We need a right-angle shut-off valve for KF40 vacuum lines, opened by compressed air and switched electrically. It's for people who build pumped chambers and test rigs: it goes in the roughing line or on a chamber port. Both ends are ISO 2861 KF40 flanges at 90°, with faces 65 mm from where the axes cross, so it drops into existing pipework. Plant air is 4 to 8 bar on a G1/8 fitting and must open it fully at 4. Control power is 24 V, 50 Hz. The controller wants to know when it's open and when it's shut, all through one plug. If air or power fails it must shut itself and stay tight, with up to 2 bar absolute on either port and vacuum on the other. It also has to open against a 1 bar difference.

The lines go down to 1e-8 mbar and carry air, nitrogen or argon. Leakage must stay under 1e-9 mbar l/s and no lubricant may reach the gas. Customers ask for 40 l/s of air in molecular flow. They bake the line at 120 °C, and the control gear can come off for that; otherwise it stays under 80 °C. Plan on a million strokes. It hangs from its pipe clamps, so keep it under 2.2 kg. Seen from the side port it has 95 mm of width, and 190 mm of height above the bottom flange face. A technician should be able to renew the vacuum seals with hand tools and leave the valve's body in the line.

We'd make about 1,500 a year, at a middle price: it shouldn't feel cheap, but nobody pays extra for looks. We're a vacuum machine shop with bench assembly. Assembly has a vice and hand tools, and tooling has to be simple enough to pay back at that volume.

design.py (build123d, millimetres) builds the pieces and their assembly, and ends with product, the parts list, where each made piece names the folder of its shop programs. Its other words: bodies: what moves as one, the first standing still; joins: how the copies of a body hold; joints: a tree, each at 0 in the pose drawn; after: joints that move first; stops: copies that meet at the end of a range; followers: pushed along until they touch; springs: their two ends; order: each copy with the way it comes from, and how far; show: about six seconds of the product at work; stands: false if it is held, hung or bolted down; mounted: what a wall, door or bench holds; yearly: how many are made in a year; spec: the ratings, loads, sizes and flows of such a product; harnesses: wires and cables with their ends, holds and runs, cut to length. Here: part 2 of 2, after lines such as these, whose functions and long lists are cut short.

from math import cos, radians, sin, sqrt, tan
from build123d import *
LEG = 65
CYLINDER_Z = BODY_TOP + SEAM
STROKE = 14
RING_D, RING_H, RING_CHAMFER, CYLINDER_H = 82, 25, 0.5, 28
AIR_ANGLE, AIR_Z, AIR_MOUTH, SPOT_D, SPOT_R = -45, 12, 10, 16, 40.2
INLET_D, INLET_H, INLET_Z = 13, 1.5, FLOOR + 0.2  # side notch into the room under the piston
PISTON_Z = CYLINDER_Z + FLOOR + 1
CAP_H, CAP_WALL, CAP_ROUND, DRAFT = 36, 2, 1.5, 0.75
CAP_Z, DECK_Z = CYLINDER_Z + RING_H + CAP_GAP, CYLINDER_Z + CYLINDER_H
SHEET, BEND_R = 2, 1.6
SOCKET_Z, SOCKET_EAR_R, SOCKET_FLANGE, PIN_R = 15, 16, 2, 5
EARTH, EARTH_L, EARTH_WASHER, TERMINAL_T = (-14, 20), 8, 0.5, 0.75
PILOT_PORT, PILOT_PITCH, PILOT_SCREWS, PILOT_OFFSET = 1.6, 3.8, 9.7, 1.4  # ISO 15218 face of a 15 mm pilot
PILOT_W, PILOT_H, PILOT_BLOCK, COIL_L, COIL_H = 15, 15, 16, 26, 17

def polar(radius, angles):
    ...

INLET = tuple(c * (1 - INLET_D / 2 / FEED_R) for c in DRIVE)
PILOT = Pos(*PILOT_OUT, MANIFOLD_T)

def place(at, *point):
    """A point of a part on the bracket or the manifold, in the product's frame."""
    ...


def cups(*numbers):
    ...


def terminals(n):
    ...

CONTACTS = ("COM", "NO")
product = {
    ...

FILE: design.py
    "harnesses": [{
        "name": "Position indicator", "after": "Earth washer-1",
        "ends": {"x_shut": cups(1, 2), "shut": terminals(1), "x_open": cups(4, 5), "open": terminals(2), "x_earth": cups(7),
                 "earth": {"on": "Earth stud-1", "by": "ring M3", "at": [*EARTH, DECK_Z + SHEET + EARTH_WASHER], "out": [-0.5, -0.87, 0], "row": [0, 0, 1]}},
        "runs": [["x_shut", 38, [-18, -15, DECK_Z + SOCKET_Z], "shut"], ["x_open", 38, [-18, 15, DECK_Z + SOCKET_Z], "open"], ["x_earth", 24, "earth"]],
        "wires": [*[[f"{switch.upper()}_{pin}", f"x_{switch}.{first + n}", f"{switch}.{pin}", f"AWG26 {colour} PTFE", 0.1]
                    for switch, first, colours in (("shut", 1, ("brown", "orange")), ("open", 4, ("blue", "violet")))
                    for n, (pin, colour) in enumerate(zip(CONTACTS, colours))],
                  ["PE", "x_earth.7", "earth.1", "AWG20 green-yellow PTFE"]]}, {
        "name": "Pilot leads", "after": "Standoff-1",
        "ends": {"x_coil": cups(3, 6),
                 "coil": {"on": "Pilot coil-1", "by": "lead", "at": place(PILOT, 0, PILOT_BLOCK / 2 + COIL_L, 13), "out": [0, 1, 0], "row": [0, 0, 1]}},
        "runs": [{"via": ["x_coil", 74, [-16, 18, DECK_Z + 26], [0, 29, DECK_Z + 25], "coil"], "cover": "sleeve", "dressed": True}],  # behind the switch post
        "wires": [["COIL_A", "x_coil.3", "coil.1", "AWG24 black", 0.12], ["COIL_B", "x_coil.6", "coil.2", "AWG24 red", 0.12]]}],
    "show": [{"move": {"lift": STROKE}, "seconds": 1.5}, {"move": {"lift": 0}, "seconds": 1.5}] * 2,
    "stands": False,
    "mounted": ["Body-1"],
    "spec": {
        "mates": [["Body-1", "KF40 flange", [0, 0, 0], [0, 0, -1]], ["Body-1", "KF40 flange", [-LEG, 0, LEG], [-1, 0, 0]], ["Cylinder-1", "G1/8"]],
        "vacuum": ["Body-1"], "mbar": 1e-8, "bake_c": 120, "bar": 2, "volts": 24, "watts": 2.5,  # baked with cap, pilot and indicator off, else 80 C; bar absolute
        "wetted": ["Body-1", "Valve plate-1", "Bellows-1", "Bellows flange-1", "Seat O-ring-1", "Body O-ring-1"], "meets": ["air", "N2", "Ar"],
        "size": [LEG + RING_D / 2, RING_D, CAP_Z + CAP_H], "grams": 1980,
        "flows": [{"of": "gas", "bar": 2, "in": [0, 0, 5], "out": [5 - LEG, 0, LEG], "open": {"lift": STROKE}, "shut": {"lift": 0}, "bore": 38},
                  {"of": "air", "bar": 8, "in": [*polar(SPOT_R - 2, [AIR_ANGLE])[0], CYLINDER_Z + AIR_Z], "out": place(PILOT, 0, -PILOT_PITCH, -1), "bore": PILOT_PORT},
                  {"of": "air", "bar": 8, "in": place(PILOT, 0, 0, -1), "out": [*INLET, PISTON_Z], "bore": INLET_H}],  # to and from the pilot
        "loads": [{"in": "Body-1", "bar": 2}, {"in": "Cylinder-1", "bar": 8}],
        "work": [{"drive": "lift", "by": "fluid", "out": "lift", "travel": STROKE, "newtons": 150, "rated": 1048}],  # 4 bar opens against 1 bar
    },
}
